Subject: Six-axis soldering robot arm for our rental fleet

We rent out bench-top soldering cells to electronics factories for weeks at a time. Machines come back knocked about, stand in store, then go to people who have never seen one. We need a small six-axis arm with a soldering iron, wire feed and stand, about 300 a year.

With the iron pointing straight down, it must solder at bench level anywhere from 300 to 500 mm from its vertical axis. It must swing at least 200° each way from straight ahead. We need 250°/s about the vertical axis, 130°/s at the shoulder and 400°/s at the wrist, and a return to the same point within 0.05 mm. The tool face carries 2 kg, soldering head included, with its centre of mass up to 100 mm out and 50 mm off the axis.

The iron runs to 450 °C. Wire is 0.8 mm on 750 g spools: 20 mm bore, 68 mm across, 55 to 65 mm long. Users must be able to change a tip without aiming the wire again.

The arm must not fall when power fails. It must still know its position after three months unplugged. Protection is IP30; flux fumes are normal.

Drives and controller sit in our own cabinet, on 200 V, with 500 W for the whole machine. Two people carry the arm with its stand, so 45 kg at most. On the bench it may take 400 by 250 mm, cables aside.

We also bolt the arm straight onto fixtures, by four M10 screws on a 150 mm square. Back on its stand, it must return to the same place. The tool face follows ISO 9409-1-31.5-4-M5, since we have other tools for it.

---

**What the brief asks of each joint**

I number the axes J1 (vertical) to J6 (tool face). The worst pose is the arm stretched out level with 2 kg at the tool. Estimated masses are 4.3 kg for the upper arm, 3.5 kg for elbow and spool, 2.6 kg for the forearm and 1 kg for the wrist.

A return within 0.05 mm rules out play in a joint's last gears. Five arc minutes in a planetary gearbox at J1 is 0.00145 rad × 500 mm = 0.7 mm. Every axis therefore gets a strain wave reducer with its own crossed roller bearing.

**Shoulder ahead of the turning axis**

On its 120 mm stand, J2 is 440 mm above the bench. With the tool down, the wrist centre is 70 + 232 = 302 mm above the tip, so 138 mm below J2. If J2 stood over J1, work at 500 mm would need √(500² + 138²) = 519 mm of arm. Two 250 mm links would not reach. Links of 300 would, with reserve, but put about 50 N m on J2.

I set J2 100 mm forward. The same point then needs √(400² + 138²) = 423 mm, and two 250 mm links leave about 80 mm spare. At 300 mm the elbow folds to 122°, within its 141°.

**Motors beside the joints**

A J2 motor in line with its reducer would end 100 + 116 = 216 mm from the middle plane. With a toothed belt it lies across the shoulder, and the cover ends at 112 mm. All six axes use belts, tensioned by sliding motor plates in slots.

Load at the worst pose, against the drive's lasting torque:

- J2: (4.3 × 0.125 + 3.5 × 0.25 + 2.6 × 0.4 + 1 × 0.53 + 2 × 0.67) × 9.81 = 42 N m, against 52. The motor gives 0.64 × 202 = 129 N m before losses, so the reducer sets the limit.
- J3: (2.6 × 0.15 + 1 × 0.28 + 2 × 0.42) × 9.81 = 15 N m, against 24.
- J4 and J5: 2 × 9.81 × 0.177 m, plus 0.3 for the wrist, = 3.8 N m, against 9 and 5.4.
- J6: 2 × 9.81 × 0.05 = 1 N m, against 3.7.
- J1 carries no weight about its axis. Its 48 N m, 120 at peak, go into acceleration.

J2 and J3 each have a reducer on one side of a fork and a ball bearing on the other, 55 × 72 × 9 and 50 × 65 × 7. One ring of each bearing is pressed and the other slides, so warm castings do not load it sideways.

**Holding when the power fails**

J2, J3 and J5 have spring-applied brakes. J2's can pass 1.3 × 202 = 263 N m. The sixteen M3 screws that clamp the cast arm to the reducer hold only 16 × 2.4 kN × 0.15 × 31 mm = 179 N m by friction. Four 3 mm spring pins in each flange therefore back them up, at 263 / (4 × 0.031) = 2.1 kN each on the output side. Alone they bear 279 N m. The reducer bears only 191 for a moment, so a knock on the braked arm could ruin it. J2's brake must drop from 1.3 to under 191 / 202 = 0.95 N m; the load needs 0.21.

**More than one turn, with a stop**

The swing of 200° each way adds up to more than a circle, so a fixed lug cannot end it. A loose steel dog lies half in an arc of the fixed ring and half in an arc of the turntable. It travels 87° in one and 158° in the other, which stops J1 at ±245°. The controller stops at ±240°.

**A short wrist**

A motor behind the tool face would push that face from 70 to about 126 mm from J5, and J5's load to 5.1 of its 5.4 N m. The J6 motor sits in the forearm instead. A belt drives a cross shaft through J5, and mitre gears turn the drive toward the tool. The price is that J5's motion also turns J6, which the controller must correct.

**Cast links, moulded covers**

The upper arm cut from solid would start as about 20 kg of aluminium. At 300 a year, patterns are justified. Base, shoulder, upper arm, elbow and forearm are sand cast in A356 with walls near 4.5 mm, then machined at the joints and painted. Draft, core openings and machining stock shape them.

The five kinds of side and rear cover are injection moulded in ABS, and the lid is rolled sheet. Round joint parts are turned from 6061-T6, or from 303 stainless for the tool flange and the wrist's sleeve and shaft. The stand's frame is welded from S235, its top is bolted on, and both are zinc plated.

**Solder and heat**

Head and spool assembly weigh an estimated 1.1 kg each. Together on the tool face they would exceed the 2 kg, so the spool rides on the elbow. Its sprung collar takes the different spool lengths.

A stepper drives a 12 mm roller: 0.18 N m / 6 mm = 30 N of push on the wire, and 0.28 N m / 6 mm = 47 N if it jams. A 6 mm bore air slide lowers the iron 10 mm; at 1 bar it presses with 28 mm² × 0.1 N/mm² = 2.8 N.

The iron's stainless barrel is bored to a 1.5 mm wall. Over the 48 mm below its holder it passes at most 16 W/m K × 59 mm² × 400 K / 48 mm = 8 W.

The heater and tip are one 6.5 mm cartridge, which pulls straight down. The wire needle stays 3.7 mm from the iron's axis and the cartridge's radius is 3.25 mm, so it passes the needle once the wire is drawn back.

**Cables through the joints**

The harness rises through J1, passes the hollow support hubs of J2 and J3, and runs through J4. J1 twists 265 mm of it and J4 200 mm, between clamps on both sides. Inside the arm the leads are loose greased cores in a braid.

A lithium cell on the rear plate, where only its bare board is modelled yet, keeps the encoder counts. It feeds J1's plug and the arm's half of the connector, so parting the connector loses no position. The tool lead, the wire guide and two air tubes run outside to the head.

**Putting it together, and back together**

Base and J1 go first. Upper arm and elbow are each set in their fork, the reducer slides in from one side, and its output screws go in through the other, before bearing and hub. J4's output screws are reached through sixteen plugged holes behind the wrist.

The wrist's housings are joined on the bench and get their drives in the forearm's fork. The head is built on the bench. Once its leads and tubes are off, the head comes away with two screws and returns to a pin. A dowel and a diamond pin put the base back on its stand. The rear plate draws off with its plugs mated for a change of cell.

**Check against the brief**

- Reach 300 to 500 mm, tool down: met, to about 580.
- Swing: met, ±240°.
- Speeds: met by gearing, with 300, 150 and at least 450°/s. J5 at 450°/s needs all of its motor's 6,000 rpm (75 × 80). J5 and J6 cannot both run flat out.
- 2 kg payload: every joint holds it within its lasting torque, by estimated masses; full acceleration is to be tested.
- Return within 0.05 mm: to be tested.
- Iron at 450 °C: to be tested.
- Wire and spools: met. Post and collar are 19.7 mm across, and the collar fits lengths of 50 to 66 mm.
- Tip change: to be tested. The wire must be drawn back first, and less than 0.5 mm lies between cartridge and needle.
- No fall: not met until J4 and J6 are shown to hold. J2, J3 and J5 are braked, J3 with 0.48 × 101 = 48 N m against 15, J5 with 0.32 × 80 = 26 against 3.8. J4 and J6 rely on shorted motor windings and could creep with an off-centre load; to be tested. Shorted windings hold nothing at standstill, so friction must hold 3.8 / (51 × 1.5) = 0.05 N m at J4's motor and 1 / 50 = 0.02 N m at J6's; sealed reducers of these sizes usually need more than that just to start turning. If one sinks all the same, it must get a brake and its link a new layout, since a braked motor would strike the upper arm at J4 and J5's belt at J6.
- Three months unplugged: not shown. I expect about 3,000 hours, or 125 days, of a fresh cell, but its capacity must still be set against the encoders' current; to be tested.
- IP30: to be tested with the 2.5 mm probe.
- Flux fumes: J6's seal turns its lip to them; deposits on slide and feeder are to be tested.
- 500 W at 200 V: to be tested. Motor ratings add up to 750 W, so it depends on the cycle. The heater takes 100 W more, so the controller must hold the six drives to 250 W together. The 24 V and 5 V rails can take 48 + 144 + 5 = 197 W, which leaves 53 W for losses and the controller itself. Lifting the outstretched arm at 130°/s takes 42 N m × 2.27 rad/s = 95 W before losses, so the limit allows it; moves of several axes at once may take longer.
- Mass: met by estimate. The budget is 32.9 kg, and the pieces add up to about 36.6 kg, over budget but under 45.
- Bench area: met, 347 × 210 mm with the cable gland. Stretched out sideways, though, the arm pulls 42 N m over the foot's edge, and the other 24 kg hold only 24 × 9.81 × 0.105 = 25 N m. The stand must be screwed to the bench through the four M10 holes in its foot, so the bench has to be drilled. Whether the factories allow that is a question for the buyer, still unanswered. Four M10 × 70 screws with nuts and washers, not in the model yet, go out with every machine, long enough for a bench top of 45 mm, and they go in before the arm is switched on.
- M10 square and tool face: met, with 11 mm holes on a 150 mm square, and four M5 on 31.5 mm round a 40 mm spigot.
- Return to the stand: two pins locate the base; how closely is to be tested.
- 300 a year: the processes suit it; not costed.
- Knocks and new users: not shown; a transport test and instructions are due.

Weak spots still open: the end stops have no buffers, so a run into one at speed means checking reducer and zero. They need buffers, or a sum that shows the reducers survive. With the head fitted, its outside lines limit J4 and J6 to a quarter turn each way. J3 must stay under 130° when the forearm is rolled, and J5 within 112° when the head's plate turns its corners to the forearm. The controller must enforce all this. The reducers' sizes still have to be held against the supplier's drawings.

J2's weaker brake, and the brakes and new link layouts that J4 and J6 may need, are not in the model below. I won't release it before J4 and J6 have held the off-centre 2 kg with the power off.

design.py (build123d, millimetres) builds the pieces and their assembly, and ends with product, the parts list, where each made piece names the folder of its shop programs. Its other words: bodies: what moves as one, the first standing still; joins: how the copies of a body hold; joints: a tree, each at 0 in the pose drawn; stops: copies that meet at the end of a range; couples: gears, screws, belts and cables; followers: pushed along until they touch; springs: their two ends; cables: drawn only; order: each copy with the way it comes from, and how far; show: about six seconds of the product at work; stands: false if it is held, hung or bolted down; mounted: what a wall, door or bench holds; pushed: stays until it is moved on; yearly: how many are made in a year; spec: the ratings, loads, sizes and flows of such a product; drives: what moves each axis; tools: tool points with their payload; tolerances: datums, sizes and fits that matter, by piece. Part 1 of 5:

FILE: design.py
from collections import namedtuple
from functools import cache
from math import acos, atan2, cos, pi, radians, sin, tan

from build123d import *


# ---------------------------------------------------------------- axes and pose
STAND_HEIGHT = 120
J2_AHEAD, J2_HEIGHT, UPPER_ARM, FOREARM, WRIST_LENGTH = 100, 320, 250, 250, 70
TURN, LEAN, DROOP = 50, 37.5, 18  # J1 toward the front, upper arm from upright, forearm below level
J1_RANGE, J2_RANGE, J3_RANGE = (-240, 240), (-65, 160), (-52, 141)  # from ahead, from upright and from straight, as far as the links' shapes and the spool allow

# Link frames: x forward, y toward the belt side, z up
BASE = Pos(0, 0, STAND_HEIGHT)
SHOULDER = BASE * Rot(0, 0, 180 + TURN)
UPPER = SHOULDER * Pos(J2_AHEAD, 0, J2_HEIGHT) * Rot(0, LEAN, 0)
ELBOW = UPPER * Pos(0, 0, UPPER_ARM) * Rot(0, DROOP - LEAN, 0)
WRIST = ELBOW * Pos(FOREARM, 0, 0) * Rot(0, -DROOP, 0)
HEAD = WRIST * Pos(0, 0, -WRIST_LENGTH)

X, Y, Z = Vector(1, 0, 0), Vector(0, 1, 0), Vector(0, 0, 1)
FLIP = Rot(180, 0, 0)
SIDES = (1, -1)
CUT, TOP, FOOT = Mode.SUBTRACT, (Align.CENTER, Align.CENTER, Align.MAX), (Align.CENTER, Align.CENTER, Align.MIN)
DRAFT = tan(radians(1.2))
STOCK, CAST_WALL, COVER_WALL = 1.5, 4.5, 2.5
LEAD_IN, SLIP, EASY = 0.4, 0.03, 0.1  # chamfer on fits; clearance of a pilot, and of a large spigot or a soldered socket
PRESS, FLOAT = 0.02, 0.02  # a housing's grip on a bearing's outer ring; the play of the ring that slides
SELF_CENTRE = 0.2  # play of a support hub or cap in its bore: it finds the reducer's axis before its screws are tightened
PIN_ROOM = 0.3  # locating pins are shut in between two blind holes
PIN_SLOT = 1  # travel of a dowel in its slot
PITCH = {2.5: 0.45, 3: 0.5, 4: 0.7, 5: 0.8, 6: 1.0, 8: 1.25, 9: 0.75, 10: 1.5, 12: 1.0}  # M9 and M12 are fine
TAP_DRILL = {2.5: 2.05, 3: 2.5, 4: 3.3, 5: 4.2, 6: 5.0, 8: 6.8, 9: 8.25, 10: 8.5, 12: 11}
CLEAR = {2.5: 2.9, 3: 3.4, 4: 4.5, 5: 5.5, 6: 6.6, 10: 11}
AIR_TUBE, AIR_THREAD = 4, 9  # miniature bulkhead unions, M9x0.75
MARK, TICK = 3.6, 2  # drilled marks on both sides of each joint face each other at its zero
COUNTERBORE = {3: 6, 4: 8, 5: 9.5, 6: 11}


def seat(origin, out, along=None):
    """A place on a face: z points out of it."""
    return Location(Plane(origin, x_dir=along or (Y if abs(Vector(out).X) > 0.9 else X), z_dir=out))


def spots(place, points):
    return [place * Pos(*p) for p in points]


def circle_of(d, count, start=0.0):
    return [(d / 2 * cos(a), d / 2 * sin(a)) for a in (radians(start + 360 * k / count) for k in range(count))]


def both(*points):
    """Each point and its mirror image across the x axis."""
    return [(x, s * y) for x, y in points for s in SIDES]


def corners(x, y):
    return both((x, y), (-x, y))


def lifted(places, height):
    return [p * Pos(0, 0, height) for p in places]


def wrap(circles, inset=0.0):
    """The outline drawn taut, anticlockwise, round circles (x, y, r); a negative r is a hollow bend."""
    rounds = [(Vector(x, y), r - inset, r > 0) for x, y, r in circles]
    normals = [atan2((b - a).Y, (b - a).X) - acos((ra - rb) / (b - a).length) for (a, ra, _), (b, rb, _) in zip(rounds, rounds[1:] + rounds[:1])]
    arcs = []
    for k, (centre, r, convex) in enumerate(rounds):
        sweep = (normals[k] - normals[k - 1]) % (2 * pi) - (0 if convex else 2 * pi)
        arcs.append([centre + Vector(cos(a), sin(a)) * r for a in (normals[k - 1] + sweep * t for t in (0, 0.5, 1))])
    edges = [e for arc, after in zip(arcs, arcs[1:] + arcs[:1]) for e in (Edge.make_three_point_arc(*arc), Edge.make_line(arc[2], after[0]))]
    return Face(Wire(edges))


def oblong(x0, x1, y0, y1, r):
    return [(x0 + r, y0 + r, r), (x1 - r, y0 + r, r), (x1 - r, y1 - r, r), (x0 + r, y1 - r, r)]


def mirrored(half):
    """An outline from its circles below the x axis, listed toward +x."""
    return half + [(x, -y, r) for x, y, r in reversed(half) if y]


def slab(circles, stations, place=Location(), radii=()):
    """A solid through one outline at stations (height, inset); radii round its edges, from the first station on."""
    solid = Solid.make_loft([(Pos(0, 0, h) * wrap(circles, inset)).outer_wire() for h, inset in stations], ruled=True)
    for (h, _), r in reversed(list(zip(stations, radii))):
        solid = solid.fillet(r, edges_on(solid, Z, h)) if r else solid
    return place * solid


def drafted(circles, half, inset=0.0, rounded=0):
    """A side outline (x, z), half wide each way, with draft from the parting at y = 0."""
    return slab(circles, [(-half, inset), (0, inset - half * DRAFT), (half, inset)], Location(Plane.XZ), (rounded, 0, rounded))


def block(x0, x1, y0, y1, z0, z1):
    return Solid.make_box(x1 - x0, y1 - y0, z1 - z0, Plane((x0, y0, z0)))


def cone(place, d, low, high):
    """A round boss or core with draft, d across at its high end."""
    return place * Pos(0, 0, low) * Solid.make_cone(d / 2 + (high - low) * DRAFT, d / 2, high - low)


def chamfered(profile):
    """A profile's (diameter, z) points; a third value chamfers that corner."""
    points = []
    for before, here, after in zip(profile[-1:] + profile[:-1], profile, profile[1:] + profile[:1]):
        p, a, b = (Vector(q[0] / 2, q[1]) for q in (here, before, after))
        points += [p + (q - p).normalized() * here[2] for q in (a, b)] if len(here) > 2 else [p]
    return [(round(2 * p.X, 4), round(p.Y, 4)) for p in points]


def lathe(profile, place=Location(), mode=Mode.ADD):
    """Revolves a profile about z."""
    outline = Wire.make_polygon([(d / 2, 0, z) for d, z in chamfered(profile)])
    revolve(place * Face(outline), Axis(place.position, Plane(place).z_dir), mode=mode)


def bore(places, d, depth, above=0.0):
    with Locations(*lifted(places, above)):
        Cylinder(d / 2, depth + above, align=TOP, mode=CUT)


def tap(places, size, depth, blind=True):
    """Threaded holes; a blind one is drilled three pitches deeper."""
    bore(places, size, depth)
    if blind:
        bore(places, TAP_DRILL[size], depth + 3 * PITCH[size])


def pocket(circles, place, height):
    """Clears all that stands above the place within the outline."""
    extrude(place * wrap(circles), height, dir=Plane(place).z_dir, mode=CUT)


def edges_on(shape, axis, value):
    """The edges that lie in one plane across an axis."""
    return [e for e in shape.edges() if all(abs((e @ t).dot(axis) - value) < 1e-3 for t in (0, 0.3, 1))]


# ---------------------------------------------------------------- bought drives
# Hollow hat reducers. z = 0 is the ring's seat, +z the input side, -depth the output face.
# The output cover's boss stands out of that face, into the driven link; length is the unit's own, from the boss to the shaft's end.
Hat = namedtuple("Hat", "ring thick pilot ring_circle screw spline depth out_circle mesh shaft hollow tip shaft_circle sleeve boss length")
HAT_25 = Hat(110, 18, 92, 102, 4, 85, 20, 77, 63, 38, 29, 29, 33.5, 26, 60, 55.5)
HAT_20 = Hat(90, 15, 76, 84, 3, 70, 17, 62, 51, 30, 21, 21, 25.5, 20, 50, 51.5)
HAT_17 = Hat(80, 15, 66, 74, 3, 60, 16, 54, 43, 25, 19, 25.5, 0, 18, 45, 56.5)
OUTPUT_SCREWS, BOSS_ROOM = 16, 1
J2_PIN, J2_PIN_IN = (3, 12), 7  # four spring pins in each flange of the J2 reducer; how far they stand in it
FLAT_FLANGE, FLAT_PILOT, FLAT_CIRCLE, FLAT_OUTPUT = 55, 42, 49, 30  # flat cup reducers, size 14: the 50 mm circular spline lies in the flange

# Servo motors, ordered with tapped flanges. z = 0 is the flange, the shaft points to +z.
Servo = namedtuple("Servo", "frame length pilot circle shaft reach end_socket", defaults=[False])
SERVO_200, SERVO_200_BRAKE = Servo(60, 80, 50, 70, 14, 28), Servo(60, 116, 50, 70, 14, 28)
SERVO_150_BRAKE, SERVO_100 = Servo(40, 120, 30, 46, 8, 25, True), Servo(40, 68, 30, 46, 8, 25)
SERVO_50, SERVO_50_BRAKE = Servo(40, 56, 30, 46, 8, 20), Servo(40, 80, 30, 46, 8, 20)
SHAFT_FLAT, PLATE = 0.5, 3

# Belts of 3 mm pitch: teeth, widths of the toothed faces, centre distances of stock lengths
BELT_PITCH, BELT_BACK, PULLEY_FLANGE = 3, 1.2, 1
LARGE_TEETH, SMALL_TEETH, INPUT_TEETH, J3_TEETH, J4_TEETH = 28, 32, 56, 40, 48
WIDE, NARROW = 9.5, 6.5
J1_CENTRES, J2_CENTRES, J3_CENTRES, J4_CENTRES, J5_CENTRES, J6_CENTRES = 92, 107.2, 144, 50.4, 135, 90
SMALL_PLATE = oblong(-21, 21, -33, 33, 4)
SMALL_SEAT, J4_PLATE_SEAT = oblong(-23, 23, -34, 34, 5.5), oblong(-23, 23, -35, 35, 6.5)
SMALL_SLOTS = corners(13, 27.5)
J2_PLATE = mirrored([(-34, 0, 5.5), (-27, -27, 6), (0, -34, 5.5), (25.5, -25.5, 5.5), (34, 0, 5.5)])
J2_SEAT = mirrored([(-35.5, 0, 6), (-28.5, -27, 6.5), (0, -34.2, 6), (26, -25.5, 6), (34.5, 0, 6)])
J2_SLOTS = both((-27, 27), (25.5, 25.5))
# The motors' windows are milled, and clear them by 0.8 or more at both ends of the belt's adjustment; x runs along the belt
J2_WINDOW = mirrored([(-35.4, 0, 7), (0, -32.5, 9), (35.4, 0, 7)])
J3_WINDOW, WINDOW_DEEP = oblong(-22.8, 22.8, -21.5, 21.5, 5.5), 16


def ring_holes(hat, place, count=12):
    return spots(place, circle_of(hat.ring_circle, count, 15))


def output_holes(hat, place):
    return spots(place, circle_of(hat.out_circle, OUTPUT_SCREWS, 180 / OUTPUT_SCREWS))


def pin_holes(circle, place):
    return spots(place, circle_of(circle, 4))


def motor_holes(servo, place):
    return spots(place, circle_of(servo.circle, 4, 45))


def tip_diameter(teeth):
    return round(teeth * BELT_PITCH / pi - 0.76, 2)


# ---------------------------------------------------------------- base
FOOT_HALF, FOOT_THICK, BOLT_HALF = 90, 17, 75
COLUMN, COLUMN_TOP, RING_TOP, RING_PILOT = 160, 169, 186, 134
BOX_END, BOX_HALF, BOX_CREASE = 160, 63, 114
PAD_HALF, PAD_LEVEL, PAD_FACE = 45, 155, 80.5
BOTTOM_RECESS, SHEET = 5, 2
FOOT_BOLTS = spots(Pos(0, 0, FOOT_THICK), corners(BOLT_HALF, BOLT_HALF))
RING_BOLTS = spots(Pos(0, 0, COLUMN_TOP), circle_of(146, 8, 22.5))
BOTTOM_FACE = seat((0, 0, BOTTOM_RECESS), -Z)
BOTTOM_OUTLINE = mirrored([(0, 0, 81), (88, -88, -30), (142, -48, 10)])
BOTTOM_SCREWS = both((-66, 36), (14, 74), (140, 51))
REAR_FACE = seat((BOX_END, 0, 0), X)  # its x runs across the base, its y up
REAR_SCREWS = [(s * y, z) for y, z in ((52, 9), (54, 66), (51, 122), (39, 145)) for s in SIDES]
PAD_FACE_NEAR = seat((0, -PAD_FACE, PAD_LEVEL), -Y)
PAD_HOLES = [(-38.5, 0), (38.5, 0), (0, 0)]
FOOT_PINS, FOOT_PIN = both((-52, 78)), (6, 16)  # they put the arm back in its place on the stand
EARTH_STUDS = [seat((x, BOX_HALF, 30), Y) for x in (116, 136)]  # for the supply's earth, and for the rear plate's


def box_section(x, roof, inset=0.0, floor=-STOCK - 1.5):
    """The rear box across the base at x: a plumb skirt, a crease, leaning flanks and a bevelled roof."""
    half = [(0, floor, 30), (BOX_HALF, floor + 1.5, 1), (BOX_HALF, BOX_CREASE - 3, 5), (BOX_HALF - 3, BOX_CREASE + 3, -5), (BOX_HALF - 7, roof - 15, 8), (BOX_HALF - 17, roof - 1, 8), (0, roof, 30)]
    points = [(y - inset * (y > 0), z - inset * (z > BOX_CREASE + 5)) for y, z, _ in half]
    outline = Face(Wire.make_polygon([(x, y, z) for y, z in points + [(-y, z) for y, z in points[-2:0:-1]]]))
    for (y, z), (_, _, r) in list(zip(points, half))[2:-1]:
        outline = outline.fillet_2d(abs(r), [v for v in outline.vertices() if abs(abs(v.Y) - y) + abs(v.Z - z) < 1e-3])
    return outline


@cache
def base_outside():
    """The base as cast, before coring."""
    flare = 10
    with BuildPart() as casting:
        foot = [(-FOOT_HALF + 16, -FOOT_HALF + 14, 14), (FOOT_HALF - 16, -FOOT_HALF + 14, 14), (FOOT_HALF - 30, 0, 30), (FOOT_HALF - 16, FOOT_HALF - 14, 14), (-FOOT_HALF + 16, FOOT_HALF - 14, 14), (-FOOT_HALF + 30, 0, 30)]
        extrude(Pos(0, 0, -5) * wrap(foot), 30, dir=Z)
        add(drafted(oblong(-120, 120, -STOCK, FOOT_THICK + 1.3, 1), FOOT_HALF + 1), mode=Mode.INTERSECT)
        fillet([e for e in casting.edges() if min((e @ t).Z for t in (0, 1)) > FOOT_THICK and abs((e @ 0.5).Y) > 0.1], 2)
        with BuildSketch(Plane.XZ):
            with BuildLine():
                Polyline((COLUMN / 2, FOOT_THICK + flare + 6), (COLUMN / 2, COLUMN_TOP + STOCK), (0, COLUMN_TOP + STOCK + 1.7), (0, 5), (COLUMN / 2 + 6, 5), (COLUMN / 2 + 6, FOOT_THICK))
                TangentArc((COLUMN / 2, FOOT_THICK + flare + 6), (COLUMN / 2 + 6, FOOT_THICK), tangent=(0, -1))
            make_face()
        revolve(axis=Axis.Z)
        loft([box_section(40, 169, floor=-3.6), box_section(BOX_END + STOCK + 2.5, 154, floor=-3.6)], ruled=True)
        fillet([e for e in casting.edges(Select.NEW) if min((e @ t).Z for t in (0, 1)) > FOOT_THICK + 0.5 and (e @ 0.5).Z > FOOT_THICK + 3], 4)
        add(drafted(oblong(-150, BOX_END + STOCK, -STOCK, 250, 1), 91), mode=Mode.INTERSECT)
        add(drafted(oblong(-PAD_HALF, PAD_HALF, PAD_LEVEL - 10, PAD_LEVEL + 10, 2), PAD_FACE + STOCK))
    return casting.part


@cache
def base_room():
    """The core, with its prints at the top, the bottom and the rear."""
    inside = COLUMN - 2 * CAST_WALL
    with BuildPart() as core:
        lathe([(0, -32), (138, -30), (138, 14), (inside, 24), (inside, 146), (RING_PILOT - 2 * STOCK, 156), (RING_PILOT - 2 * STOCK, 200), (0, 202)])
        room = Solid.make_loft([box_section(x, roof, CAST_WALL, 11).outer_wire() for x, roof in ((45, 168), (BOX_END - 10, 155.5))], ruled=True)
        add(room.fillet(2.5, [e for e in room.edges() if (e @ 0.5).X > BOX_END - 11 or (e @ 0.5).X > 46 and abs((e @ 0.5).Y) > 1 and (e @ 0.5).Z < 15]))
        add(drafted(oblong(30, 142, -24, 30, 8), 42))
        add(drafted(oblong(130, BOX_END + 30, 18, 136, 8), 45))
    return core.part


def make_base():
    with BuildPart() as part:
        add(base_outside())
        add(base_room(), mode=CUT)
        for face in (seat((0, 0, 0), -Z), seat((0, 0, COLUMN_TOP), Z), REAR_FACE):
            pocket(oblong(-200, 200, -200, 200, 5), face, 10)
        for s in SIDES:
            pad = seat((0, s * PAD_FACE, PAD_LEVEL), Y * s)
            pocket(oblong(-60, 60, -20, 20, 5), pad, 5)
            tap(spots(pad, PAD_HOLES[:2]), 5, 8)
        tap(spots(PAD_FACE_NEAR, PAD_HOLES[2:]), 5, 20, blind=False)
        bore([Pos(0, 0, COLUMN_TOP)], RING_PILOT, 20)
        tap(RING_BOLTS, 5, 10)
        bore(FOOT_BOLTS, CLEAR[10], FOOT_THICK)
        bore(FOOT_BOLTS, 22, 0, above=5)
        bore([p * FLIP for p in spots(Location(), FOOT_PINS)], FOOT_PIN[0], FOOT_PIN[1] / 2 + PIN_ROOM)
        bore(EARTH_STUDS, CLEAR[4], CAST_WALL + 1)
        pocket(BOTTOM_OUTLINE, BOTTOM_FACE, BOTTOM_RECESS)
        tap(spots(BOTTOM_FACE, BOTTOM_SCREWS[:4]), 4, 7.5)
        tap(spots(BOTTOM_FACE, BOTTOM_SCREWS[4:]), 4, 7.5, blind=False)
        tap(spots(REAR_FACE, REAR_SCREWS), 4, 7.5, blind=True)
    return part.part


# ---------------------------------------------------------------- shoulder
SHOULDER_FLOOR, SHOULDER_TOP, SHOULDER_FRONT, SHOULDER_BACK = 200, 281, 60, -63
SHOULDER_GAP, SHOULDER_WEB, SHOULDER_COVER = 73.5, 79, 18
SHOULDER_RIM = {1: 94, -1: 83}  # the belt side is the deeper one
LOBE_SLOPE, BARREL = 42, 59
ARM_OUTLINE = mirrored([(0, 0, BARREL - 1.5), (104, -344.5, -300), (UPPER_ARM, 0, 48)])  # from J2 to J3
SHOULDER_LOBES = mirrored([(0, 0, 60), (55, -97, -50), (100, 0, 53)])  # from J2 toward the motor
SHOULDER_SCREWS = both((0, 53), (110, 45))
FLOOR_SEAT, CABLE_HOLE = 206, 60
LID_FACE, LID, LID_HALF = Pos(0, 0, SHOULDER_TOP), 1.5, 71.7
# The lid rolls down between the motor and the upper arm's barrel, onto a ledge on the front wall, and so shuts the motor's room
APRON_AT, APRON_RADIUS, APRON_ANGLE, APRON_LONG, LEDGE = 40.6, 15.5, 60, 9, 265
LEDGE_OUTLINE = oblong(44, 80, 1.5 - SHOULDER_GAP, SHOULDER_GAP - 1.5, 10.5)
LID_SCREWS, LID_PORTS = both((-44, 52), (-19, 58)), both((-28, 9))


def cheek(side, y):
    """On a cheek at J2, x toward the motor."""
    return seat((J2_AHEAD, side * y, J2_HEIGHT), Y * side, (-cos(radians(LOBE_SLOPE)), 0, -sin(radians(LOBE_SLOPE))))


TIE_SCREW = (0, 16)
SHOULDER_TIE = cheek(-1, SHOULDER_WEB + STOCK) * Pos(53, 0, 0)


def rim_pocket(circles, screws, place, depth, boss):
    """A side pocket behind a cover, less the bosses for the cover's screws."""
    hollow = slab(circles, [(-depth, CAST_WALL - 0.5 + depth * DRAFT), (STOCK + 1, CAST_WALL - 0.5)], place, (2.2,))
    return hollow.cut(*[cone(p, boss, -depth - 1, STOCK + 2) for p in spots(place, screws)])


def shoulder_plan(inset=0.0):
    half = SHOULDER_GAP + 0.5 - inset
    front, back = SHOULDER_FRONT - inset, SHOULDER_BACK + inset
    return wrap(mirrored([(back + 20, 0, 20), (back + 37 - inset, -half + 36 - inset, 36 - inset), (front - 2.6, -half + 1, 1), (front - 20, 0, 20)]))


def arm_sweep(grow=0.0):
    """What the upper arm takes of the shoulder at both ends of its range."""
    ends = [seat((J2_AHEAD, -100, J2_HEIGHT), Y, (sin(radians(a)), 0, cos(radians(a)))) for a in J2_RANGE]
    return [Solid.extrude(end * wrap(ARM_OUTLINE, -3.5 - grow - k / 5), Y * 200) for k, end in enumerate(ends)]


@cache
def shoulder_block():
    """The box between the cheeks, with the lip under the upper arm, two ribs and the zero mark's boss."""
    with BuildPart() as block:
        extrude(Pos(0, 0, SHOULDER_FLOOR - 5) * shoulder_plan(), 100, dir=Z)
        lip = [(40, 232, 5), (85, 238, -27.5), (76, 272, 5), (40, 275, 5)]
        add(drafted(lip, SHOULDER_GAP + 0.4, 1.2))
        add(drafted(oblong(-90, 110, SHOULDER_FLOOR - STOCK, SHOULDER_TOP + STOCK, 1), SHOULDER_GAP + 1), mode=Mode.INTERSECT)
        add(slab(oblong(-7, 7, -16, 14, 3), [(-4, 0), (2.5, 1.5)], seat((SHOULDER_FRONT, 0, SHOULDER_FLOOR + 15), X)))
        for s in SIDES:
            add(slab([(58, 236, 3), (71, 255, 2), (56, 263, 2)], [(-1.8, 0), (1.8, 0)], Pos(0, s * 21, 0) * Location(Plane.XZ)))
        add(arm_sweep(), mode=CUT)
    return block.part


@cache
def shoulder_outside():
    with BuildPart() as casting:
        add(shoulder_block())
        for s in SIDES:
            place, depth = cheek(s, SHOULDER_RIM[s]), SHOULDER_RIM[s] - SHOULDER_GAP
            plate = slab(SHOULDER_LOBES, [(-depth, -depth * DRAFT), (STOCK, STOCK * DRAFT)], place)
            add(plate.cut(rim_pocket(SHOULDER_LOBES, SHOULDER_SCREWS, place, SHOULDER_RIM[s] - SHOULDER_WEB - STOCK, 10)))
    return casting.part


@cache
def shoulder_room():
    """The core, with prints through the lid, the floor and both motor windows."""
    with BuildPart() as core:
        extrude(Pos(0, 0, FLOOR_SEAT + STOCK) * shoulder_plan(CAST_WALL), SHOULDER_TOP - FLOOR_SEAT - 8, dir=Z)
        fillet(core.edges().filter_by(Plane.XY), 2.5)
        add(arm_sweep(CAST_WALL), mode=CUT)
        add([drafted(oblong(-49, 20, 260, SHOULDER_TOP + 22, 6), 44), drafted(oblong(-11, 68, LEDGE + 2 * STOCK, SHOULDER_TOP + 21, 3), SHOULDER_GAP)])
        add([cone(cheek(s, SHOULDER_GAP - 5), HAT_20.pilot - 6, 0, 42) for s in SIDES])
        lathe([(0, 178), (CABLE_HOLE - 3, 179), (CABLE_HOLE - 3, 212), (0, 212)])
        window, rim = cheek(1, 0) * Pos(J2_CENTRES, 0, 0), SHOULDER_WEB + 2
        add(slab(J2_WINDOW, [(-105, 1.7), (-rim, 0.5), (0, -0.8), (SHOULDER_GAP - 12, -0.6), (SHOULDER_GAP - 6, STOCK), (105, STOCK + 0.8)], window))
    return core.part


def reducer_seat(hat, place, side):
    """Spot face, pilot bore and bolt circle for a reducer (side 1) or a bearing hub."""
    bore([place], hat.ring + 1, 0, above=20)
    bore([place], hat.pilot, 8)
    lathe([(0, 0), (hat.pilot + 2 * LEAD_IN, 0), (hat.pilot, -LEAD_IN), (0, -LEAD_IN)], place, CUT)
    tap(ring_holes(hat, place, 12 if side > 0 else 6), hat.screw, 7, blind=False)


def make_shoulder():
    with BuildPart() as part:
        add(shoulder_outside())
        add(shoulder_room(), mode=CUT)
        pocket(oblong(-100, 100, -100, 100, 5), seat((0, 0, SHOULDER_FLOOR), -Z), 10)
        pocket(oblong(-80, 70, -SHOULDER_GAP + 1.5, SHOULDER_GAP - 1.5, 8), LID_FACE, 6)
        tap(spots(LID_FACE, LID_SCREWS), 3, 9, blind=False)
        pocket(LEDGE_OUTLINE, Pos(0, 0, LEDGE), 6)
        floor = Pos(0, 0, FLOOR_SEAT)
        bore([floor], CABLE_HOLE, 10)
        bore([floor], HAT_25.out_circle + 9, 0, above=4)
        bore(output_holes(HAT_25, floor), CLEAR[4], 10)
        for s in SIDES:
            rim = cheek(s, SHOULDER_RIM[s])
            pocket(oblong(-80, 180, -80, 80, 5), rim, 5)
            tap(spots(rim, SHOULDER_SCREWS), 4, 7.5)
            reducer_seat(HAT_20, cheek(s, SHOULDER_WEB), s)
        motor = cheek(1, SHOULDER_WEB) * Pos(J2_CENTRES, 0, 0)
        pocket(J2_SEAT, motor, 20)
        pocket(J2_WINDOW, motor * Pos(0, 0, -WINDOW_DEEP), WINDOW_DEEP + 20)
        bore(pin_holes(HAT_20.ring_circle, cheek(1, SHOULDER_WEB)), J2_PIN[0], 7)
        tap(spots(motor, J2_SLOTS), 4, 7)
        tap(spots(SHOULDER_TIE, [TIE_SCREW]), 3, 7.5, blind=False)
        bore([seat((SHOULDER_FRONT + 2.5, 0, SHOULDER_FLOOR + 4), X)], MARK, 2.5, above=1)
        bore([seat((J2_AHEAD + SHOULDER_LOBES[0][2], -SHOULDER_GAP - 3.5, J2_HEIGHT), X)], MARK, 2, above=1)
    return part.part


# ---------------------------------------------------------------- upper arm
ARM_HALF, ARM_GAP, ARM_WEB, ARM_RIM, ARM_COVER = 72, 71, 77, 93, 15
ARM_DEPTH, ARM_FLOOR, SCOOP_AT, SCOOP_WAIST, SCOOP_SWEEP = 44, 140, (126.5, 164), 104.5, 200
UP_ARM = Location(Plane((0, 0, 0), x_dir=Z, z_dir=Y))  # x up the arm, z toward the belt side
ARM_LOBES = mirrored([(103, 0, 40), (95, -15, 28.5), (178, -342.5, -299), (UPPER_ARM, 0, 48)])
ARM_SCREWS = both((125, 39.5), (UPPER_ARM - 4, 44))
ARM_SPRUE = 147
ARM_MARKS = [seat((ARM_DEPTH, s * 80, 97), X) for s in SIDES] + [seat((BARREL - 1, -62, 0), X), Pos(0, -ARM_GAP - 3.5, UPPER_ARM + 48)]
ARM_PLUG = seat((40, ARM_HALF, 60), Y)  # a set screw fills the seat for J2's zeroing gauge
# Two guides on the near tine hold the slide's air tubes, which slide through their eyes along x
TINE, GUIDE_EYE, GUIDE_EYES = 48.5, 5, [(7.5, 6), (13.5, 6)]
TUBE_GUIDES = [Pos(0, ARM_GAP + 3.7, UPPER_ARM) * Rot(0, -a, 0) * Pos(0, 0, TINE) for a in (0, 50)]
J2_FACE, J3_FACE = SHOULDER_WEB - HAT_20.depth, ARM_WEB - HAT_17.depth
HUB_SEAT, BEARING_FACE = 55, 70  # where the output screws bear; the outer face of the support bearings
J2_BEARING, J3_BEARING = (55, 72, 9), (50, 65, 7)
# The fork's floor is bevelled to the forearm's belly, folded so far from straight. J3 ends forward with the belly pad on the front bevel,
# and backward with a lug of the elbow on one of the far tine, while the spool still clears the rear bevel
FLOOR_BEVELS, BEVEL_HALF = {1: J3_RANGE[1] + 1.5, -1: 145}, 66
TINE_LUG, TINE_LUG_FACE, TINE_LUG_ANGLE = oblong(41, 50, -14, 14, 3), 62, 137  # forward from straight


def arm_side(side, y, z=0):
    """On a side of the upper arm, x up the arm."""
    return seat((0, side * y, z), Y * side, Z)


ARM_TIE = arm_side(-1, ARM_WEB + STOCK, 150)


def arm_scoop(grow=0.0):
    """What the elbow and the folded forearm sweep: the fork's gap, and a scoop and a bevel in front and behind."""
    with BuildPart() as gap:
        extrude(seat((-70, 0, 0), X) * wrap(oblong(-ARM_GAP, ARM_GAP, ARM_FLOOR, 400, 26), -grow), 140, dir=X)
        for s in SIDES:
            rim = [(SCOOP_WAIST - SCOOP_SWEEP + (SCOOP_SWEEP + grow) * cos(radians(a)), 0, (SCOOP_SWEEP + grow) * sin(radians(a))) for a in (-38, -15, 8)]
            section = Wire([Edge.make_three_point_arc(*rim), *Wire.make_polygon([rim[2], (0, 0, rim[2][2]), (0, 0, rim[0][2]), rim[0]], close=False).edges()])
            add(Rot(0, 0, 90 - 90 * s) * Pos(SCOOP_AT[0], 0, SCOOP_AT[1]) * Solid.revolve(Face(section), 360, Axis.Z))
            folded = Rot(0, 0, 90 - 90 * s) * Pos(0, 0, UPPER_ARM) * Rot(0, FLOOR_BEVELS[s] - 90, 0) * seat((0, 0, 0), X)
            extrude(folded * wrap(oblong(-BEVEL_HALF, BEVEL_HALF, FORE_BELLY, 0, 20), -grow), 160, dir=Plane(folded).z_dir)
        add(Solid.make_box(150, 2 * (ARM_GAP + grow) + 0.2, 400, Plane((-75, -ARM_GAP - grow - 0.1, 0))), mode=Mode.INTERSECT)
    return gap.part


@cache
def arm_outside():
    with BuildPart() as casting:
        add(slab(ARM_OUTLINE, [(-ARM_RIM - STOCK, 0), (0, -ARM_RIM * DRAFT), (ARM_RIM + STOCK, 0)], UP_ARM))
        for s in SIDES:
            lobe = cone(arm_side(s, 0, 114), 104, ARM_HALF - 1, ARM_RIM + 4)
            add((arm_side(s, ARM_HALF) * Solid.make_box(180, 180, 30, Plane((-70, -90, 0)))).cut(lobe), mode=CUT)
            add(rim_pocket(ARM_LOBES, ARM_SCREWS, arm_side(s, ARM_RIM), ARM_RIM - ARM_WEB - STOCK, 8), mode=CUT)
    return casting.part


@cache
def arm_room():
    """The core, with prints through both hubs and both motor windows."""
    with BuildPart() as core:
        inner = ARM_HALF - 5.5
        add(slab(ARM_OUTLINE, [(-inner, CAST_WALL - 0.5), (0, CAST_WALL - 0.5 - inner * DRAFT), (inner, CAST_WALL - 0.5)], UP_ARM, (3, 0, 3)))
        add(Solid.make_box(200, 200, 200, Plane((-100, -100, ARM_FLOOR + 6))), mode=CUT)
        add(arm_scoop(CAST_WALL), mode=CUT)
        add(cone(arm_side(-1, -80), 84, 0, 80 - HUB_SEAT + STOCK), mode=CUT)
        add(cone(arm_side(1, -80), 84, 0, 22), mode=CUT)
        add(cone(arm_side(1, 0), HAT_20.boss - 4, 0, 100))
        add(cone(arm_side(-1, 0), J2_BEARING[1] - 10, 0, 100))
        add(slab(J3_WINDOW, [(-105, 1.7), (-ARM_WEB - 2, 0.5), (0, -1), (inner - 7, -0.8), (inner - 1, STOCK), (105, STOCK + 0.8)], arm_side(1, 0, UPPER_ARM - J3_CENTRES)))
    return core.part


def arm_fork():
    """The core between the tines, with prints above them and through both J3 bores."""
    with BuildPart() as core:
        add(arm_scoop())
        add(slab(TINE_LUG, [(-20, -20 * DRAFT), (0, 0)], arm_side(1, -TINE_LUG_FACE, UPPER_ARM) * Rot(0, 0, TINE_LUG_ANGLE)), mode=CUT)
        fillet(core.edges(Select.NEW), 2)
        add(arm_outside(), mode=Mode.INTERSECT)
        add(drafted(oblong(-66, 66, 175, UPPER_ARM + 70, 8), 55))
        add([cone(arm_side(s, ARM_GAP - 5, UPPER_ARM), HAT_17.pilot - 6, 0, 42) for s in SIDES])
    return core.part


def joint_bores(hat, bearing, drive, support, face, half):
    """The output's seat on one side of a link and the support bearing's on the other; both places lie on the middle plane."""
    lathe([(0, face), (hat.spline, face), (hat.spline, half - LEAD_IN), (hat.spline + 2 * LEAD_IN, half), (hat.spline + 2 * LEAD_IN, half + 2), (0, half + 2)], drive, CUT)
    bore([drive * Pos(0, 0, face)], hat.boss + BOSS_ROOM, 12)
    bore([drive * Pos(0, 0, HUB_SEAT)], hat.out_circle + 7, 4)
    bore(output_holes(hat, drive * Pos(0, 0, face)), CLEAR[hat.screw], face - HUB_SEAT)
    d, bottom = bearing[1] - PRESS, BEARING_FACE - bearing[2]
    lathe([(0, 45), (d - 4, 45), (d - 4, bottom), (d, bottom), (d, half - LEAD_IN), (d + 2 * LEAD_IN, half), (d + 2 * LEAD_IN, half + 2), (0, half + 2)], support, CUT)


def make_upper_arm():
    with BuildPart() as part:
        add(arm_outside())
        add([arm_fork(), arm_room()], mode=CUT)
        joint_bores(HAT_20, J2_BEARING, arm_side(1, 0), arm_side(-1, 0), J2_FACE, ARM_HALF)
        bore(pin_holes(HAT_20.out_circle, arm_side(1, J2_FACE)), J2_PIN[0], J2_FACE - HUB_SEAT)
        for s in SIDES:
            rim = arm_side(s, ARM_RIM)
            pocket(oblong(40, 320, -70, 70, 5), rim, 5)
            tap(spots(rim, ARM_SCREWS), 3, 7)
            reducer_seat(HAT_17, arm_side(s, ARM_WEB, UPPER_ARM), s)
        motor = arm_side(1, ARM_WEB, UPPER_ARM - J3_CENTRES)
        pocket(SMALL_SEAT, motor, 20)
        pocket(J3_WINDOW, motor * Pos(0, 0, -WINDOW_DEEP), WINDOW_DEEP)
        tap(spots(motor, SMALL_SLOTS), 3, 7)
        bore([arm_side(1, ARM_WEB, ARM_SPRUE)], 32, 0, above=5)  # where the sprue stood
        tap(spots(ARM_TIE, [TIE_SCREW]), 3, 6.5)
        bore(ARM_MARKS, MARK, 2, above=2)
        tap([ARM_PLUG], 5, 6, blind=False)
        tap(TUBE_GUIDES, 3, 6)
    return part.part


# ---------------------------------------------------------------- elbow
ELBOW_HALF, ELBOW_HUB, ELBOW_FRONT, ELBOW_BACK, ELBOW_TOP, ELBOW_BELLY = 52, 69.5, 49, -58, 59, -78
J4_SEAT, J4_MOTOR = 37, 1
ELBOW_REAR = seat((ELBOW_BACK, 0, 0), -X, -Y)  # its x runs across, its y up
ELBOW_SCREWS = [(s * 46, z) for z in (30, -62) for s in SIDES]
ELBOW_BOSSES, BOSS_FACE = [(32, 40, 4), (38, 24, 5), (38, -24, 5), (32, -42, 4)], 56
SPOOL_SEAT = Pos(-16, 0, ELBOW_TOP)
SPOOL_SCREWS = circle_of(35, 6)
LAMP_SEAT = Pos(19, -20, ELBOW_TOP)
J4_MOTOR_SEAT = seat((J4_MOTOR, 0, -J4_CENTRES), -X, Z)
ELBOW_MARKS = [seat((38.5, -63, 0), X), seat((36.5, 0, 51), X)]  # J3, J4
CLAMP_LEVEL, CLAMP_SCREWS = 10, [(0, 13.5), (0, 20)]  # the harness's anchors, in the elbow and on the floor plate
ELBOW_WALL = 4
ELBOW_CLAMP = seat((-51, ELBOW_WALL - ELBOW_HALF, 0), Y, -X)
ELBOW_LUG, ELBOW_LUG_ANGLE = oblong(32, 50, -9, 9, 3), 139  # J3's rear stop, on the far hub, up and back from the forearm


def elbow_side(side, y=0):
    return seat((0, side * y, 0), Y * side, X)


@cache
def elbow_outside():
    with BuildPart() as casting:
        side = [(-80, ELBOW_BELLY + 9, 8), (22, ELBOW_BELLY + 14, 13), (ELBOW_FRONT - 11, -42, 10), (ELBOW_FRONT - 9, 39, 8), (-80, 39, 8)]
        add(drafted(side, ELBOW_HALF, rounded=6))
        ridge = [Pos(0, 0, z) * wrap(mirrored([(-80, -w + 2, 2), (front - 4, -w + 3, 3), (front - 20, 0, 20)])) for z, w, front in ((44, 41, 42), (ELBOW_TOP + 3, 27, 28))]
        loft(ridge, ruled=True)
        fillet(casting.edges(Select.NEW), 3)
        add(drafted(oblong(ELBOW_BACK - STOCK, 90, -100, ELBOW_TOP + 0.8, 1), ELBOW_HALF + 1), mode=Mode.INTERSECT)
        for s in SIDES:
            add(cone(elbow_side(s), 77, ELBOW_HALF - 5, ELBOW_HUB))
            fillet(casting.edges(Select.NEW), 2.5)
            add([cone(seat((x, 0, z), Y * s), 2 * size + 3.5, ELBOW_HALF - 12, BOSS_FACE + STOCK) for x, z, size in ELBOW_BOSSES])
        add(slab(ELBOW_LUG, [(-20, -20 * DRAFT), (0, 0)], elbow_side(-1, ELBOW_HUB) * Rot(0, 0, ELBOW_LUG_ANGLE)))
        fillet(casting.edges(Select.NEW), 2)
    return casting.part


@cache
def elbow_room():
    """The core, with prints at the rear, the front and both hubs."""
    with BuildPart() as core:
        side = [(ELBOW_BACK - 25, ELBOW_BELLY + 8, 4), (20, ELBOW_BELLY + 14, 10), (J4_SEAT - STOCK - 5, -44, 4), (J4_SEAT - STOCK - 5, 38, 4), (ELBOW_BACK - 25, 38, 4)]
        add(drafted(side, ELBOW_HALF - ELBOW_WALL, rounded=3))
        add(drafted(oblong(ELBOW_BACK - 24, 24, 30, ELBOW_TOP - 7, 4), 26, rounded=3))
        add([ELBOW_REAR * Pos(x, z, -12) * Solid.make_cylinder(4.5, 13) for x, z in ELBOW_SCREWS], mode=CUT)
        lugs = [Solid.make_box(8.5, 30, 46, Plane((J4_MOTOR - STOCK, s * 37 - 15, -J4_CENTRES - 28))) for s in SIDES]
        add([lug.cut(seat((J4_MOTOR - 20, 0, 0), X) * Solid.make_cylinder(HAT_17.ring / 2 + 1.5, 50)) for lug in lugs], mode=CUT)
        lathe([(0, 20), (HAT_17.pilot - 3, 20), (HAT_17.pilot - 3, 72), (0, 73)], seat((0, 0, 0), X))
        add(cone(elbow_side(1), 64, 30, HUB_SEAT - STOCK))
        add(cone(elbow_side(1), HAT_17.boss - 4, 30, 92))
        add(cone(elbow_side(-1), J3_BEARING[1] - 10, 30, 92))
    return core.part


def make_elbow():
    with BuildPart() as part:
        add(elbow_outside())
        add(elbow_room(), mode=CUT)
        joint_bores(HAT_17, J3_BEARING, elbow_side(1), elbow_side(-1), J3_FACE, ELBOW_HUB)
        pocket(oblong(-100, 100, -100, 100, 5), ELBOW_REAR, 6)
        tap(spots(ELBOW_REAR, ELBOW_SCREWS), 3, 7)
        pocket(oblong(-100, 100, -60, 60, 5), Pos(0, 0, ELBOW_TOP), 6)
        tap(spots(SPOOL_SEAT, SPOOL_SCREWS), 4, 12, blind=False)
        tap([LAMP_SEAT], 8, 16, blind=False)
        ring = seat((J4_SEAT, 0, 0), -X)
        bore([ring], HAT_17.ring + 1, 0, above=4)
        bore([ring], HAT_17.pilot, 15)
        tap(ring_holes(HAT_17, ring), 3, 15, blind=False)
        pocket(J4_PLATE_SEAT, J4_MOTOR_SEAT, STOCK + 1)
        tap(spots(J4_MOTOR_SEAT, SMALL_SLOTS), 3, 8, blind=False)
        for x, z, size in ELBOW_BOSSES:
            boss = [seat((x, s * BOSS_FACE, z), Y * s) for s in SIDES]
            bore(boss, 2 * size + 4, 0, above=15)
            tap(boss if z > 30 else boss[:1], size, 7)
        bore(ELBOW_MARKS, MARK, 2.5, above=3)
        bore(spots(ELBOW_CLAMP, CLAMP_SCREWS), CLEAR[3], ELBOW_WALL)
    return part.part


# ---------------------------------------------------------------- forearm
FORE_BACK, FORE_GAP, FORE_CHEEK, FORE_RIM, FORE_WEB, FORE_COVER = 51, 31.5, 30.5, 39, 28, 12
J4_FACE, FORE_WALL, FORE_BELLY, J5_SEAT = J4_SEAT + HAT_17.depth, 59, -49, 33
FORE_OUTLINE = mirrored([(FORE_BACK + 7, -33, 7), (70, -121, -80), (128, -8, 40), (164, -18, 30), (228, -134.5, -100), (FOREARM, 0, 34.5)])
FORE_SCREWS = both((170, 42.5), (236, 29)) + [(FOREARM + 30.5, 0)]
BELLY = seat((0, 0, FORE_BELLY), -Z)
BELLY_PAD, TOOL_SOCKET, AIR_PORTS = (74, 144), (133, 0), both((86, 11))
# The support bearing sits in a cap, which two jack screws draw off with it; the wrist sleeve's screws then lie open
J5_BEARING, CAP_SEAT = (25, 37, 7), FORE_RIM - 3
CAP_SCREWS, CAP_JACKS = circle_of(FLAT_CIRCLE, 2, 60) + circle_of(FLAT_CIRCLE, 2, 120), circle_of(FLAT_CIRCLE, 2)
# A straight driver takes each of J4's output screws through the wall behind the wrist; plugs close the holes
ACCESS, ACCESS_DEEP, ACCESS_PLUG, WRIST_SWING = 6.4, 42, 6, 35
ACCESS_HOLES = output_holes(HAT_17, seat((FOREARM - 34, 0, 0), X))
FORE_MARK = Pos(FORE_BACK + 5, 0, 46)


def fore_side(side, y, x=0):
    return seat((x, side * y, 0), Y * side, X)


def fore_gap():
    """What the wrist sweeps between the cheeks, less the pad for the J5 ring."""
    with BuildPart() as gap:
        for s in SIDES:
            swing = Pos(FOREARM, 0, 0) * Rot(0, -s * WRIST_SWING, 0) * Pos(0, 0, -90)
            extrude(swing * wrap(oblong(-33, 70, -FORE_GAP, FORE_GAP, 14)), 180, dir=Plane(swing).z_dir)
        add(fore_side(1, -FORE_GAP, FOREARM) * Solid.make_cylinder(35, 2 * FORE_GAP))
        add(cone(fore_side(-1, -FORE_CHEEK + STOCK, FOREARM), 65, -3, 0), mode=CUT)
    return gap.part


@cache
def fore_outside():
    with BuildPart() as casting:
        add(drafted([(x - STOCK * (x < 60), z, r) for x, z, r in FORE_OUTLINE], FORE_RIM + STOCK))
        spine = mirrored([(FORE_BACK + 3.5, -41, 5), (150, -43, 4)])
        add(slab(spine, [(-35, 3.9), (-24, 0), (0, -0.6), (24, 0), (35, 3.9)], Location(Plane.XZ)))
        add(drafted(oblong(*BELLY_PAD, FORE_BELLY - STOCK, FORE_BELLY + 11, 3), 19))
    return casting.part

@cache
def fore_room():
    """The core, with prints through both open sides and the rear."""
    with BuildPart() as core:
        add(slab(FORE_OUTLINE, [(-60, 4.5), (-FORE_RIM, 4), (0, 3.2), (FORE_RIM, 4), (60, 4.5)], Location(Plane.XZ)))
        add(drafted(mirrored([(FORE_WALL + STOCK + 4, -56, 3), (156, -56, 3), (197, 0, 6)]), 62), mode=Mode.INTERSECT)
        add([cone(p, 8, -70, 70) for p in spots(fore_side(1, 0), FORE_SCREWS[:2])], mode=CUT)
        for s, centres in ((1, J5_CENTRES), (-1, J6_CENTRES)):
            shelves = [fore_side(s, FORE_WEB - 6, FOREARM - centres) * Solid.make_box(38, 30, 6 + STOCK, Plane((-19, k * 37 - 15, 0))) for k in SIDES]
            add(shelves, mode=CUT)
        lathe([(0, 27), (HAT_17.boss - 2, 28), (HAT_17.boss - 2, 66), (0, 66)], seat((0, 0, 0), X))
    return core.part


def fore_fork():
    """The core between the cheeks, with prints before them and through both J5 bores."""
    with BuildPart() as core:
        add(fore_gap())
        add(fore_outside(), mode=Mode.INTERSECT)
        add(drafted(oblong(FOREARM - 20, FOREARM + 55, -52, 52, 6), 24))
        add([cone(fore_side(s, 20, FOREARM), FLAT_PILOT - 6, 0, 40) for s in SIDES])
    return core.part


def make_forearm():
    with BuildPart() as part:
        add(fore_outside())
        add([fore_fork(), fore_room()], mode=CUT)
        rear = seat((FORE_BACK, 0, 0), -X)
        pocket(oblong(-60, 60, -60, 60, 5), rear, 6)
        lathe([(0, 0), (HAT_17.spline + 2 * LEAD_IN, 0), (HAT_17.spline, -LEAD_IN), (HAT_17.spline, FORE_BACK - J4_FACE), (0, FORE_BACK - J4_FACE)], rear, CUT)
        bore([rear], HAT_17.boss + BOSS_ROOM, 14)
        wall = seat((FORE_WALL, 0, 0), X)
        bore([wall], HAT_17.out_circle + 7, 0, above=4)
        bore(output_holes(HAT_17, wall), CLEAR[3], 7)
        bore(ACCESS_HOLES, ACCESS, ACCESS_DEEP)
        bore([FORE_MARK], MARK, 2, above=2)
        for s, centres in ((1, J5_CENTRES), (-1, J6_CENTRES)):
            rim, motor = fore_side(s, FORE_RIM), fore_side(s, FORE_WEB, FOREARM - centres)
            pocket(oblong(30, 300, -60, 60, 5), rim, 5)
            tap(spots(rim, FORE_SCREWS[:2]), 3, 8)
            tap(spots(rim, FORE_SCREWS[2:]), 3, 9, blind=False)
            pocket(SMALL_SEAT, motor, 14)
            tap(spots(motor, SMALL_SLOTS), 3, 7, blind=False)
            bore([fore_side(s, FORE_RIM, FOREARM)], FLAT_PILOT, 12)
        cap = fore_side(-1, CAP_SEAT, FOREARM)
        bore([cap], FLAT_FLANGE + 0.5, 0, above=4)
        lathe([(0, 0), (FLAT_PILOT + 2 * LEAD_IN, 0), (FLAT_PILOT, -LEAD_IN), (0, -LEAD_IN)], cap, CUT)
        tap(spots(cap, CAP_SCREWS), 3, CAP_SEAT - FORE_GAP, blind=False)
        flange = fore_side(1, J5_SEAT, FOREARM)
        bore([flange], FLAT_FLANGE + 0.5, 0, above=7)
        bore([fore_side(1, FORE_CHEEK, FOREARM)], 67, 4)
        bore(spots(flange, circle_of(FLAT_CIRCLE, 6, 30)), CLEAR[3], 5)
        pocket(oblong(BELLY_PAD[0] - 6, BELLY_PAD[1] + 6, -25, 25, 2), BELLY, 3)
        tap(spots(BELLY, [TOOL_SOCKET]), 12, 10, blind=False)
        tap(spots(BELLY, AIR_PORTS), AIR_THREAD, 14, blind=False)
    return part.part


# ---------------------------------------------------------------- moulded covers: z = 0 is the rim
Cover = namedtuple("Cover", "skin room screws size seat")


def notch(place, width, low, high, out):
    """A screw's recess, open toward the side."""
    return slab([(0, 0, width / 2), (0, out * 20, width / 2 + 1)], [(low, 0), (high, -(high - low) * 0.06)], place)


def recessed(skin, room, screws, size, level, width):
    """Notches the skin for each screw, and walls the notch off inside."""
    for x, y in screws:
        out = 1 if y > 0 else -1
        skin = skin.cut(notch(Pos(x, y), width, level, 50, out))
        room = room.cut(notch(Pos(x, y), width + 4.2, -2, 50, out))
    return Cover(skin, room, screws, size, level)


@cache
def shoulder_cover():
    skin = slab(SHOULDER_LOBES, [(0, 0), (9, 0.5), (SHOULDER_COVER, 10)], radii=(0, 4, 3))
    room = slab(SHOULDER_LOBES, [(-1, 2.45), (8, 2.95), (SHOULDER_COVER - COVER_WALL, 10.9)], radii=(0, 1.5, 1))
    return recessed(skin, room, SHOULDER_SCREWS, 4, 4, 11.5)


@cache
def harness_cover():
    """On the shoulder's far cheek, sloping from its rim."""
    skin = slab(SHOULDER_LOBES, [(0, 0), (2.5, 0.15), (SHOULDER_COVER + 1.5, 20)], radii=(0, 2.5, 6))
    room = slab(SHOULDER_LOBES, [(-1, 2.45), (1.5, 2.6), (SHOULDER_COVER + 1.5 - COVER_WALL, 20.9)], radii=(0, 1, 3.5))
    return recessed(skin, room, SHOULDER_SCREWS, 4, 4, 11.5)


@cache
def arm_cover():
    skin = slab(ARM_LOBES, [(0, 0.2), (4, 0.5), (ARM_COVER, 7.5)], radii=(0, 4, 2.5))
    room = slab(ARM_LOBES, [(-1, 2.6), (3.2, 2.95), (ARM_COVER - COVER_WALL, 8.8)], radii=(0, 1.5, 1))
    bevel = lambda drop: Pos(UPPER_ARM + 30, 0, ARM_COVER - drop) * Rot(0, 16, 0) * Solid.make_box(60, 140, 20, Plane((-10, -70, 0)))
    return recessed(skin.cut(bevel(0)), room.cut(bevel(2.6)), ARM_SCREWS, 3, 4, 10)


@cache
def fore_cover():
    def blister(inset):
        """The raised field over the motors."""
        low, high = oblong(FORE_BACK + 4, 176, -37.5, 37.5, 4), oblong(FORE_BACK + 9, 158, -32, 32, 4)
        return Solid.make_loft([(Pos(0, 0, h - inset) * wrap(c, inset * 0.5 + k)).outer_wire() for c, h, k in ((low, FORE_COVER - 0.6, inset * 0.6), (high, FORE_COVER + 6, 0))], ruled=True)

    skin = slab(FORE_OUTLINE, [(0, 0.1), (FORE_COVER, 0.8)], radii=(0, 3.5)).fuse(blister(0))
    room = slab(FORE_OUTLINE, [(-1, 2.55), (FORE_COVER - COVER_WALL, 3.15)], radii=(0, 1)).fuse(blister(COVER_WALL))
    level = FORE_COVER - 3
    for x, y in FORE_SCREWS:
        skin = skin.cut(Pos(x, y, level) * Solid.make_cone(3.3, 4.3, 10))
        room = room.cut(Pos(x, y, -2) * Solid.make_cone(4.2, 5.8, 16))
    return Cover(skin, room, FORE_SCREWS, 3, level)


@cache
def elbow_cover():
    """x runs across the elbow, y up."""
    def shell(inset):
        rows = [(-1 if inset else 0, ELBOW_HALF, ELBOW_BELLY, 47, 29, ELBOW_TOP), (13, ELBOW_HALF - 1, ELBOW_BELLY + 2, 41, 28, 52), (42 - inset, 42, -38, 26, 22, 34)]
        outlines = [Pos(0, 0, h) * wrap([(-w + 6, low + 6, 6), (w - 6, low + 6, 6), (w - 8, eaves - 6, 8), (top_w - 5, top - 6, 6), (5 - top_w, top - 6, 6), (8 - w, eaves - 6, 8)], inset * 1.15) for h, w, low, eaves, top_w, top in rows]
        solid = Solid.make_loft([o.outer_wire() for o in outlines], ruled=True)
        return solid.fillet(4 - inset, edges_on(solid, Z, rows[-1][0]))

    turn = Rot(0, 0, 90)
    cover = recessed(turn.inverse() * shell(0), turn.inverse() * shell(COVER_WALL), [(y, -x) for x, y in ELBOW_SCREWS], 3, 4, 7.5)
    return Cover(turn * cover.skin, turn * cover.room, ELBOW_SCREWS, 3, 4)


def cover_pins(cover):
    """The screw holes, with draft."""
    return [Pos(x, y, -1) * Solid.make_cone(CLEAR[cover.size] / 2 + 0.2, CLEAR[cover.size] / 2, cover.seat + 1) for x, y in cover.screws]


def hollowed(cover):
    with BuildPart() as part:
        add(cover.skin)
        add(cover.room, mode=CUT)
        add(cover_pins(cover), mode=CUT)
    return part.part


def make_shoulder_cover():
    return hollowed(shoulder_cover())


def make_harness_cover():
    return hollowed(harness_cover())


def make_upper_arm_cover():
    return hollowed(arm_cover())


def make_forearm_cover():
    return hollowed(fore_cover())


def make_elbow_cover():
    return hollowed(elbow_cover())


# ---------------------------------------------------------------- standard parts
CAP, BUTTON, GRUB = "ISO4762", "ISO7380", "ISO4026"
CAP_HEADS = {2.5: (4.5, 2.5, 2), 3: (5.5, 3, 2.5), 4: (7, 4, 3), 5: (8.5, 5, 4), 6: (10, 6, 5), 10: (16, 10, 8)}
BUTTON_HEADS = {3: (5.7, 1.65, 2), 4: (7.6, 2.2, 2.5), 5: (9.5, 2.75, 3)}


def turned(profile):
    with BuildPart() as part:
        lathe(profile)
    return part.part


def hexagon(across, place, height, mode=Mode.ADD):
    extrude(place * Face(Wire.make_polygon(circle_of(across / cos(pi / 6), 6))), height, dir=Plane(place).z_dir, mode=mode)


@cache
def screw(standard, size, length):
    with BuildPart() as part:
        shank = [(0, -length), (size, -length, 0.12 * size), (size, 0)]
        if standard == CAP:
            d, high, key = CAP_HEADS[size]
            lathe(shank + [(d, 0), (d, high, high / 10), (0, high)])
        elif standard == BUTTON:
            d, high, key = BUTTON_HEADS[size]
            lathe(shank + [(d, 0), (d, 0.15 * high), (0.9 * d, 0.4 * high), (0.55 * d, high), (0, high)])
        else:
            high, key = 0, size / 2
            lathe(shank + [(0, 0)])
        hexagon(key, Pos(0, 0, high), -0.55 * (high or size), CUT)
    return part.part


@cache
def race(bearing, outer, floats=True):
    """One ring of a deep groove ball bearing (bore, outside, width), standing on z = 0."""
    bore_d, outside, width = bearing
    split, balls = (bore_d + k * (outside - bore_d) + 0.1 * outer for k in (0.31, 0.6))
    low, high = 0.3 * width - 0.05 * outer, 0.7 * width + 0.05 * outer
    rim, ridge = outside if outer else bore_d, [(split, low), (balls, low), (balls, high), (split, high)]
    return turned([(rim, 0), (split, 0)] + ridge * floats + [(split, width), (rim, width)])


def lip_seal(shaft, housing, width):
    """As fitted: the free lip is a millimetre smaller than the shaft."""
    return turned([(shaft, 0), (shaft + 2, 0), (shaft + 4, width - 1.2), (housing - 2.4, width - 1.2), (housing - 2.4, 0), (housing, 0), (housing, width), (shaft + 2, width), (shaft, 1)])


def dowel(d, length):
    return turned([(0, 0), (d, 0, d / 10), (d, length, d / 10), (0, length)])


def diamond_pin(d, length):
    """Its upper half is relieved along x, so that it clocks without fighting the spigot."""
    with BuildPart() as part:
        lathe([(0, 0), (d + PRESS, 0, 0.3), (d + PRESS, length / 2 - 0.5), (d, length / 2 - 0.5), (d, length, 0.3), (0, length)])
        for s in SIDES:
            relief = [(s * x * d, y * d) for x, y in ((0.35, 0), (0.05, 0.6), (1, 0.6), (1, -0.6), (0.05, -0.6))]
            extrude(Pos(0, 0, length / 2 - 0.5) * Face(Wire.make_polygon(relief)), length, dir=Z, mode=CUT)
    return part.part


# ---------------------------------------------------------------- motors and reducers
def shaft_flat(d, low, high):
    """The flat for a set screw, toward +x."""
    add(Solid.make_box(d, d, high - low, Plane((d / 2 - SHAFT_FLAT, -d / 2, low))), mode=CUT)


SOCKET_DEEP = 4


def motor_socket(m):
    """The keyed socket for power, brake and encoder, in the encoder's cap."""
    return seat((0, m.frame / 2 - 7.5, -m.length), -Z) if m.end_socket else seat((m.frame / 2 - 1, 0, 8 - m.length), X)


def servo_case(m):
    half, rotor, c = m.frame / 2, 0.55 * m.frame, m.frame / 16
    with BuildPart() as part:
        outline = [(x * (half - a), y * (half - b)) for x, y, a, b in ((1, 1, 0, c), (1, 1, c, 0), (-1, 1, c, 0), (-1, 1, 0, c), (-1, -1, 0, c), (-1, -1, c, 0), (1, -1, c, 0), (1, -1, 0, c))]
        extrude(Face(Wire.make_polygon(outline)), m.length - 16, dir=-Z)
        extrude(Pos(0, 0, 16 - m.length) * wrap(oblong(-half + 1, half - 1, -half + 1, half - 1, 0.3 * m.frame)), 16, dir=-Z)  # encoder
        Cylinder(m.pilot / 2 - SLIP, 2.5, align=FOOT)
        lathe([(0, 3), (m.shaft + 0.1, 3), (m.shaft + 0.1, -9.5), (rotor + 0.8, -9.5), (rotor + 0.8, 23.5 - m.length), (m.shaft + 0.1, 23.5 - m.length), (m.shaft + 0.1, 7.5 - m.length), (0, 7.5 - m.length)], mode=CUT)
        bore(motor_holes(m, Location()), 4, 8)
        pocket([(-4, -3.5, 1), (4, -3.5, 1), (4, 1, 1), (1.5, 3.5, 1), (-4, 3.5, 1)], motor_socket(m) * Pos(0, 0, -SOCKET_DEEP), SOCKET_DEEP)
    return part.part


def servo_rotor(m):
    rotor = 0.55 * m.frame
    with BuildPart() as part:
        lathe([(0, m.reach), (m.shaft, m.reach, LEAD_IN), (m.shaft, -10), (rotor, -10), (rotor, 24 - m.length), (m.shaft, 24 - m.length), (m.shaft, 8 - m.length), (0, 8 - m.length)])
        shaft_flat(m.shaft, m.reach - 12, m.reach)
    return part.part


def hat_flexspline(h, pinned=False):
    """Crossed roller outer ring, input cover and the flexible hat."""
    inner, lid = h.spline + 0.1, h.thick - 3
    with BuildPart() as part:
        lathe([(inner, -3), (h.pilot - SLIP, -3, LEAD_IN), (h.pilot - SLIP, 0), (h.ring, 0), (h.ring, h.thick), (h.shaft + 0.1, h.thick), (h.shaft + 0.1, lid), (h.mesh - 1.4, lid), (h.mesh - 1.4, 5 - h.depth), (h.mesh, 5 - h.depth), (h.mesh, lid), (inner, lid)])
        bore(ring_holes(h, Pos(0, 0, h.thick)), CLEAR[h.screw], h.thick)
        if pinned:
            bore(pin_holes(h.ring_circle, Pos(0, 0, h.thick)), J2_PIN[0], h.thick)
    return part.part


def hat_spline(h, pinned=False):
    """Circular spline, crossed roller inner ring and output cover, whose boss holds the cable sleeve."""
    end, face = h.tip - h.length, seat((0, 0, -h.depth), -Z)
    with BuildPart() as part:
        lathe([(h.sleeve + GLUE, end, 0.3), (h.boss, end, LEAD_IN), (h.boss, -h.depth), (h.spline - SLIP, -h.depth, LEAD_IN), (h.spline - SLIP, h.thick - 3.1), (h.mesh + 4, h.thick - 3.1), (h.mesh + 4, -2), (h.mesh + 0.2, -2), (h.mesh + 0.2, 4.5 - h.depth), (h.sleeve + GLUE, 4.5 - h.depth)])
        bore(output_holes(h, face), h.screw, 11)
        if pinned:
            bore(pin_holes(h.out_circle, face), J2_PIN[0], J2_PIN_IN + PIN_ROOM)
    return part.part


def hat_generator(h):
    """Hollow input shaft with the elliptical cam and its thin bearing."""
    with BuildPart() as part:
        lathe([(h.hollow, 4.6 - h.depth), (h.shaft, 4.6 - h.depth), (h.shaft, 6 - h.depth), (h.mesh - 1.6, 6 - h.depth), (h.mesh - 1.6, -3), (h.shaft + 6, -3), (h.shaft + 6, h.thick - 3.1), (h.shaft, h.thick - 3.1), (h.shaft, h.tip, LEAD_IN), (h.hollow, h.tip)])
        if h.shaft_circle:
            bore(spots(Pos(0, 0, h.tip), circle_of(h.shaft_circle, 4)), 3, 8)
        else:
            shaft_flat(h.shaft, h.tip - 8, h.tip)
    return part.part
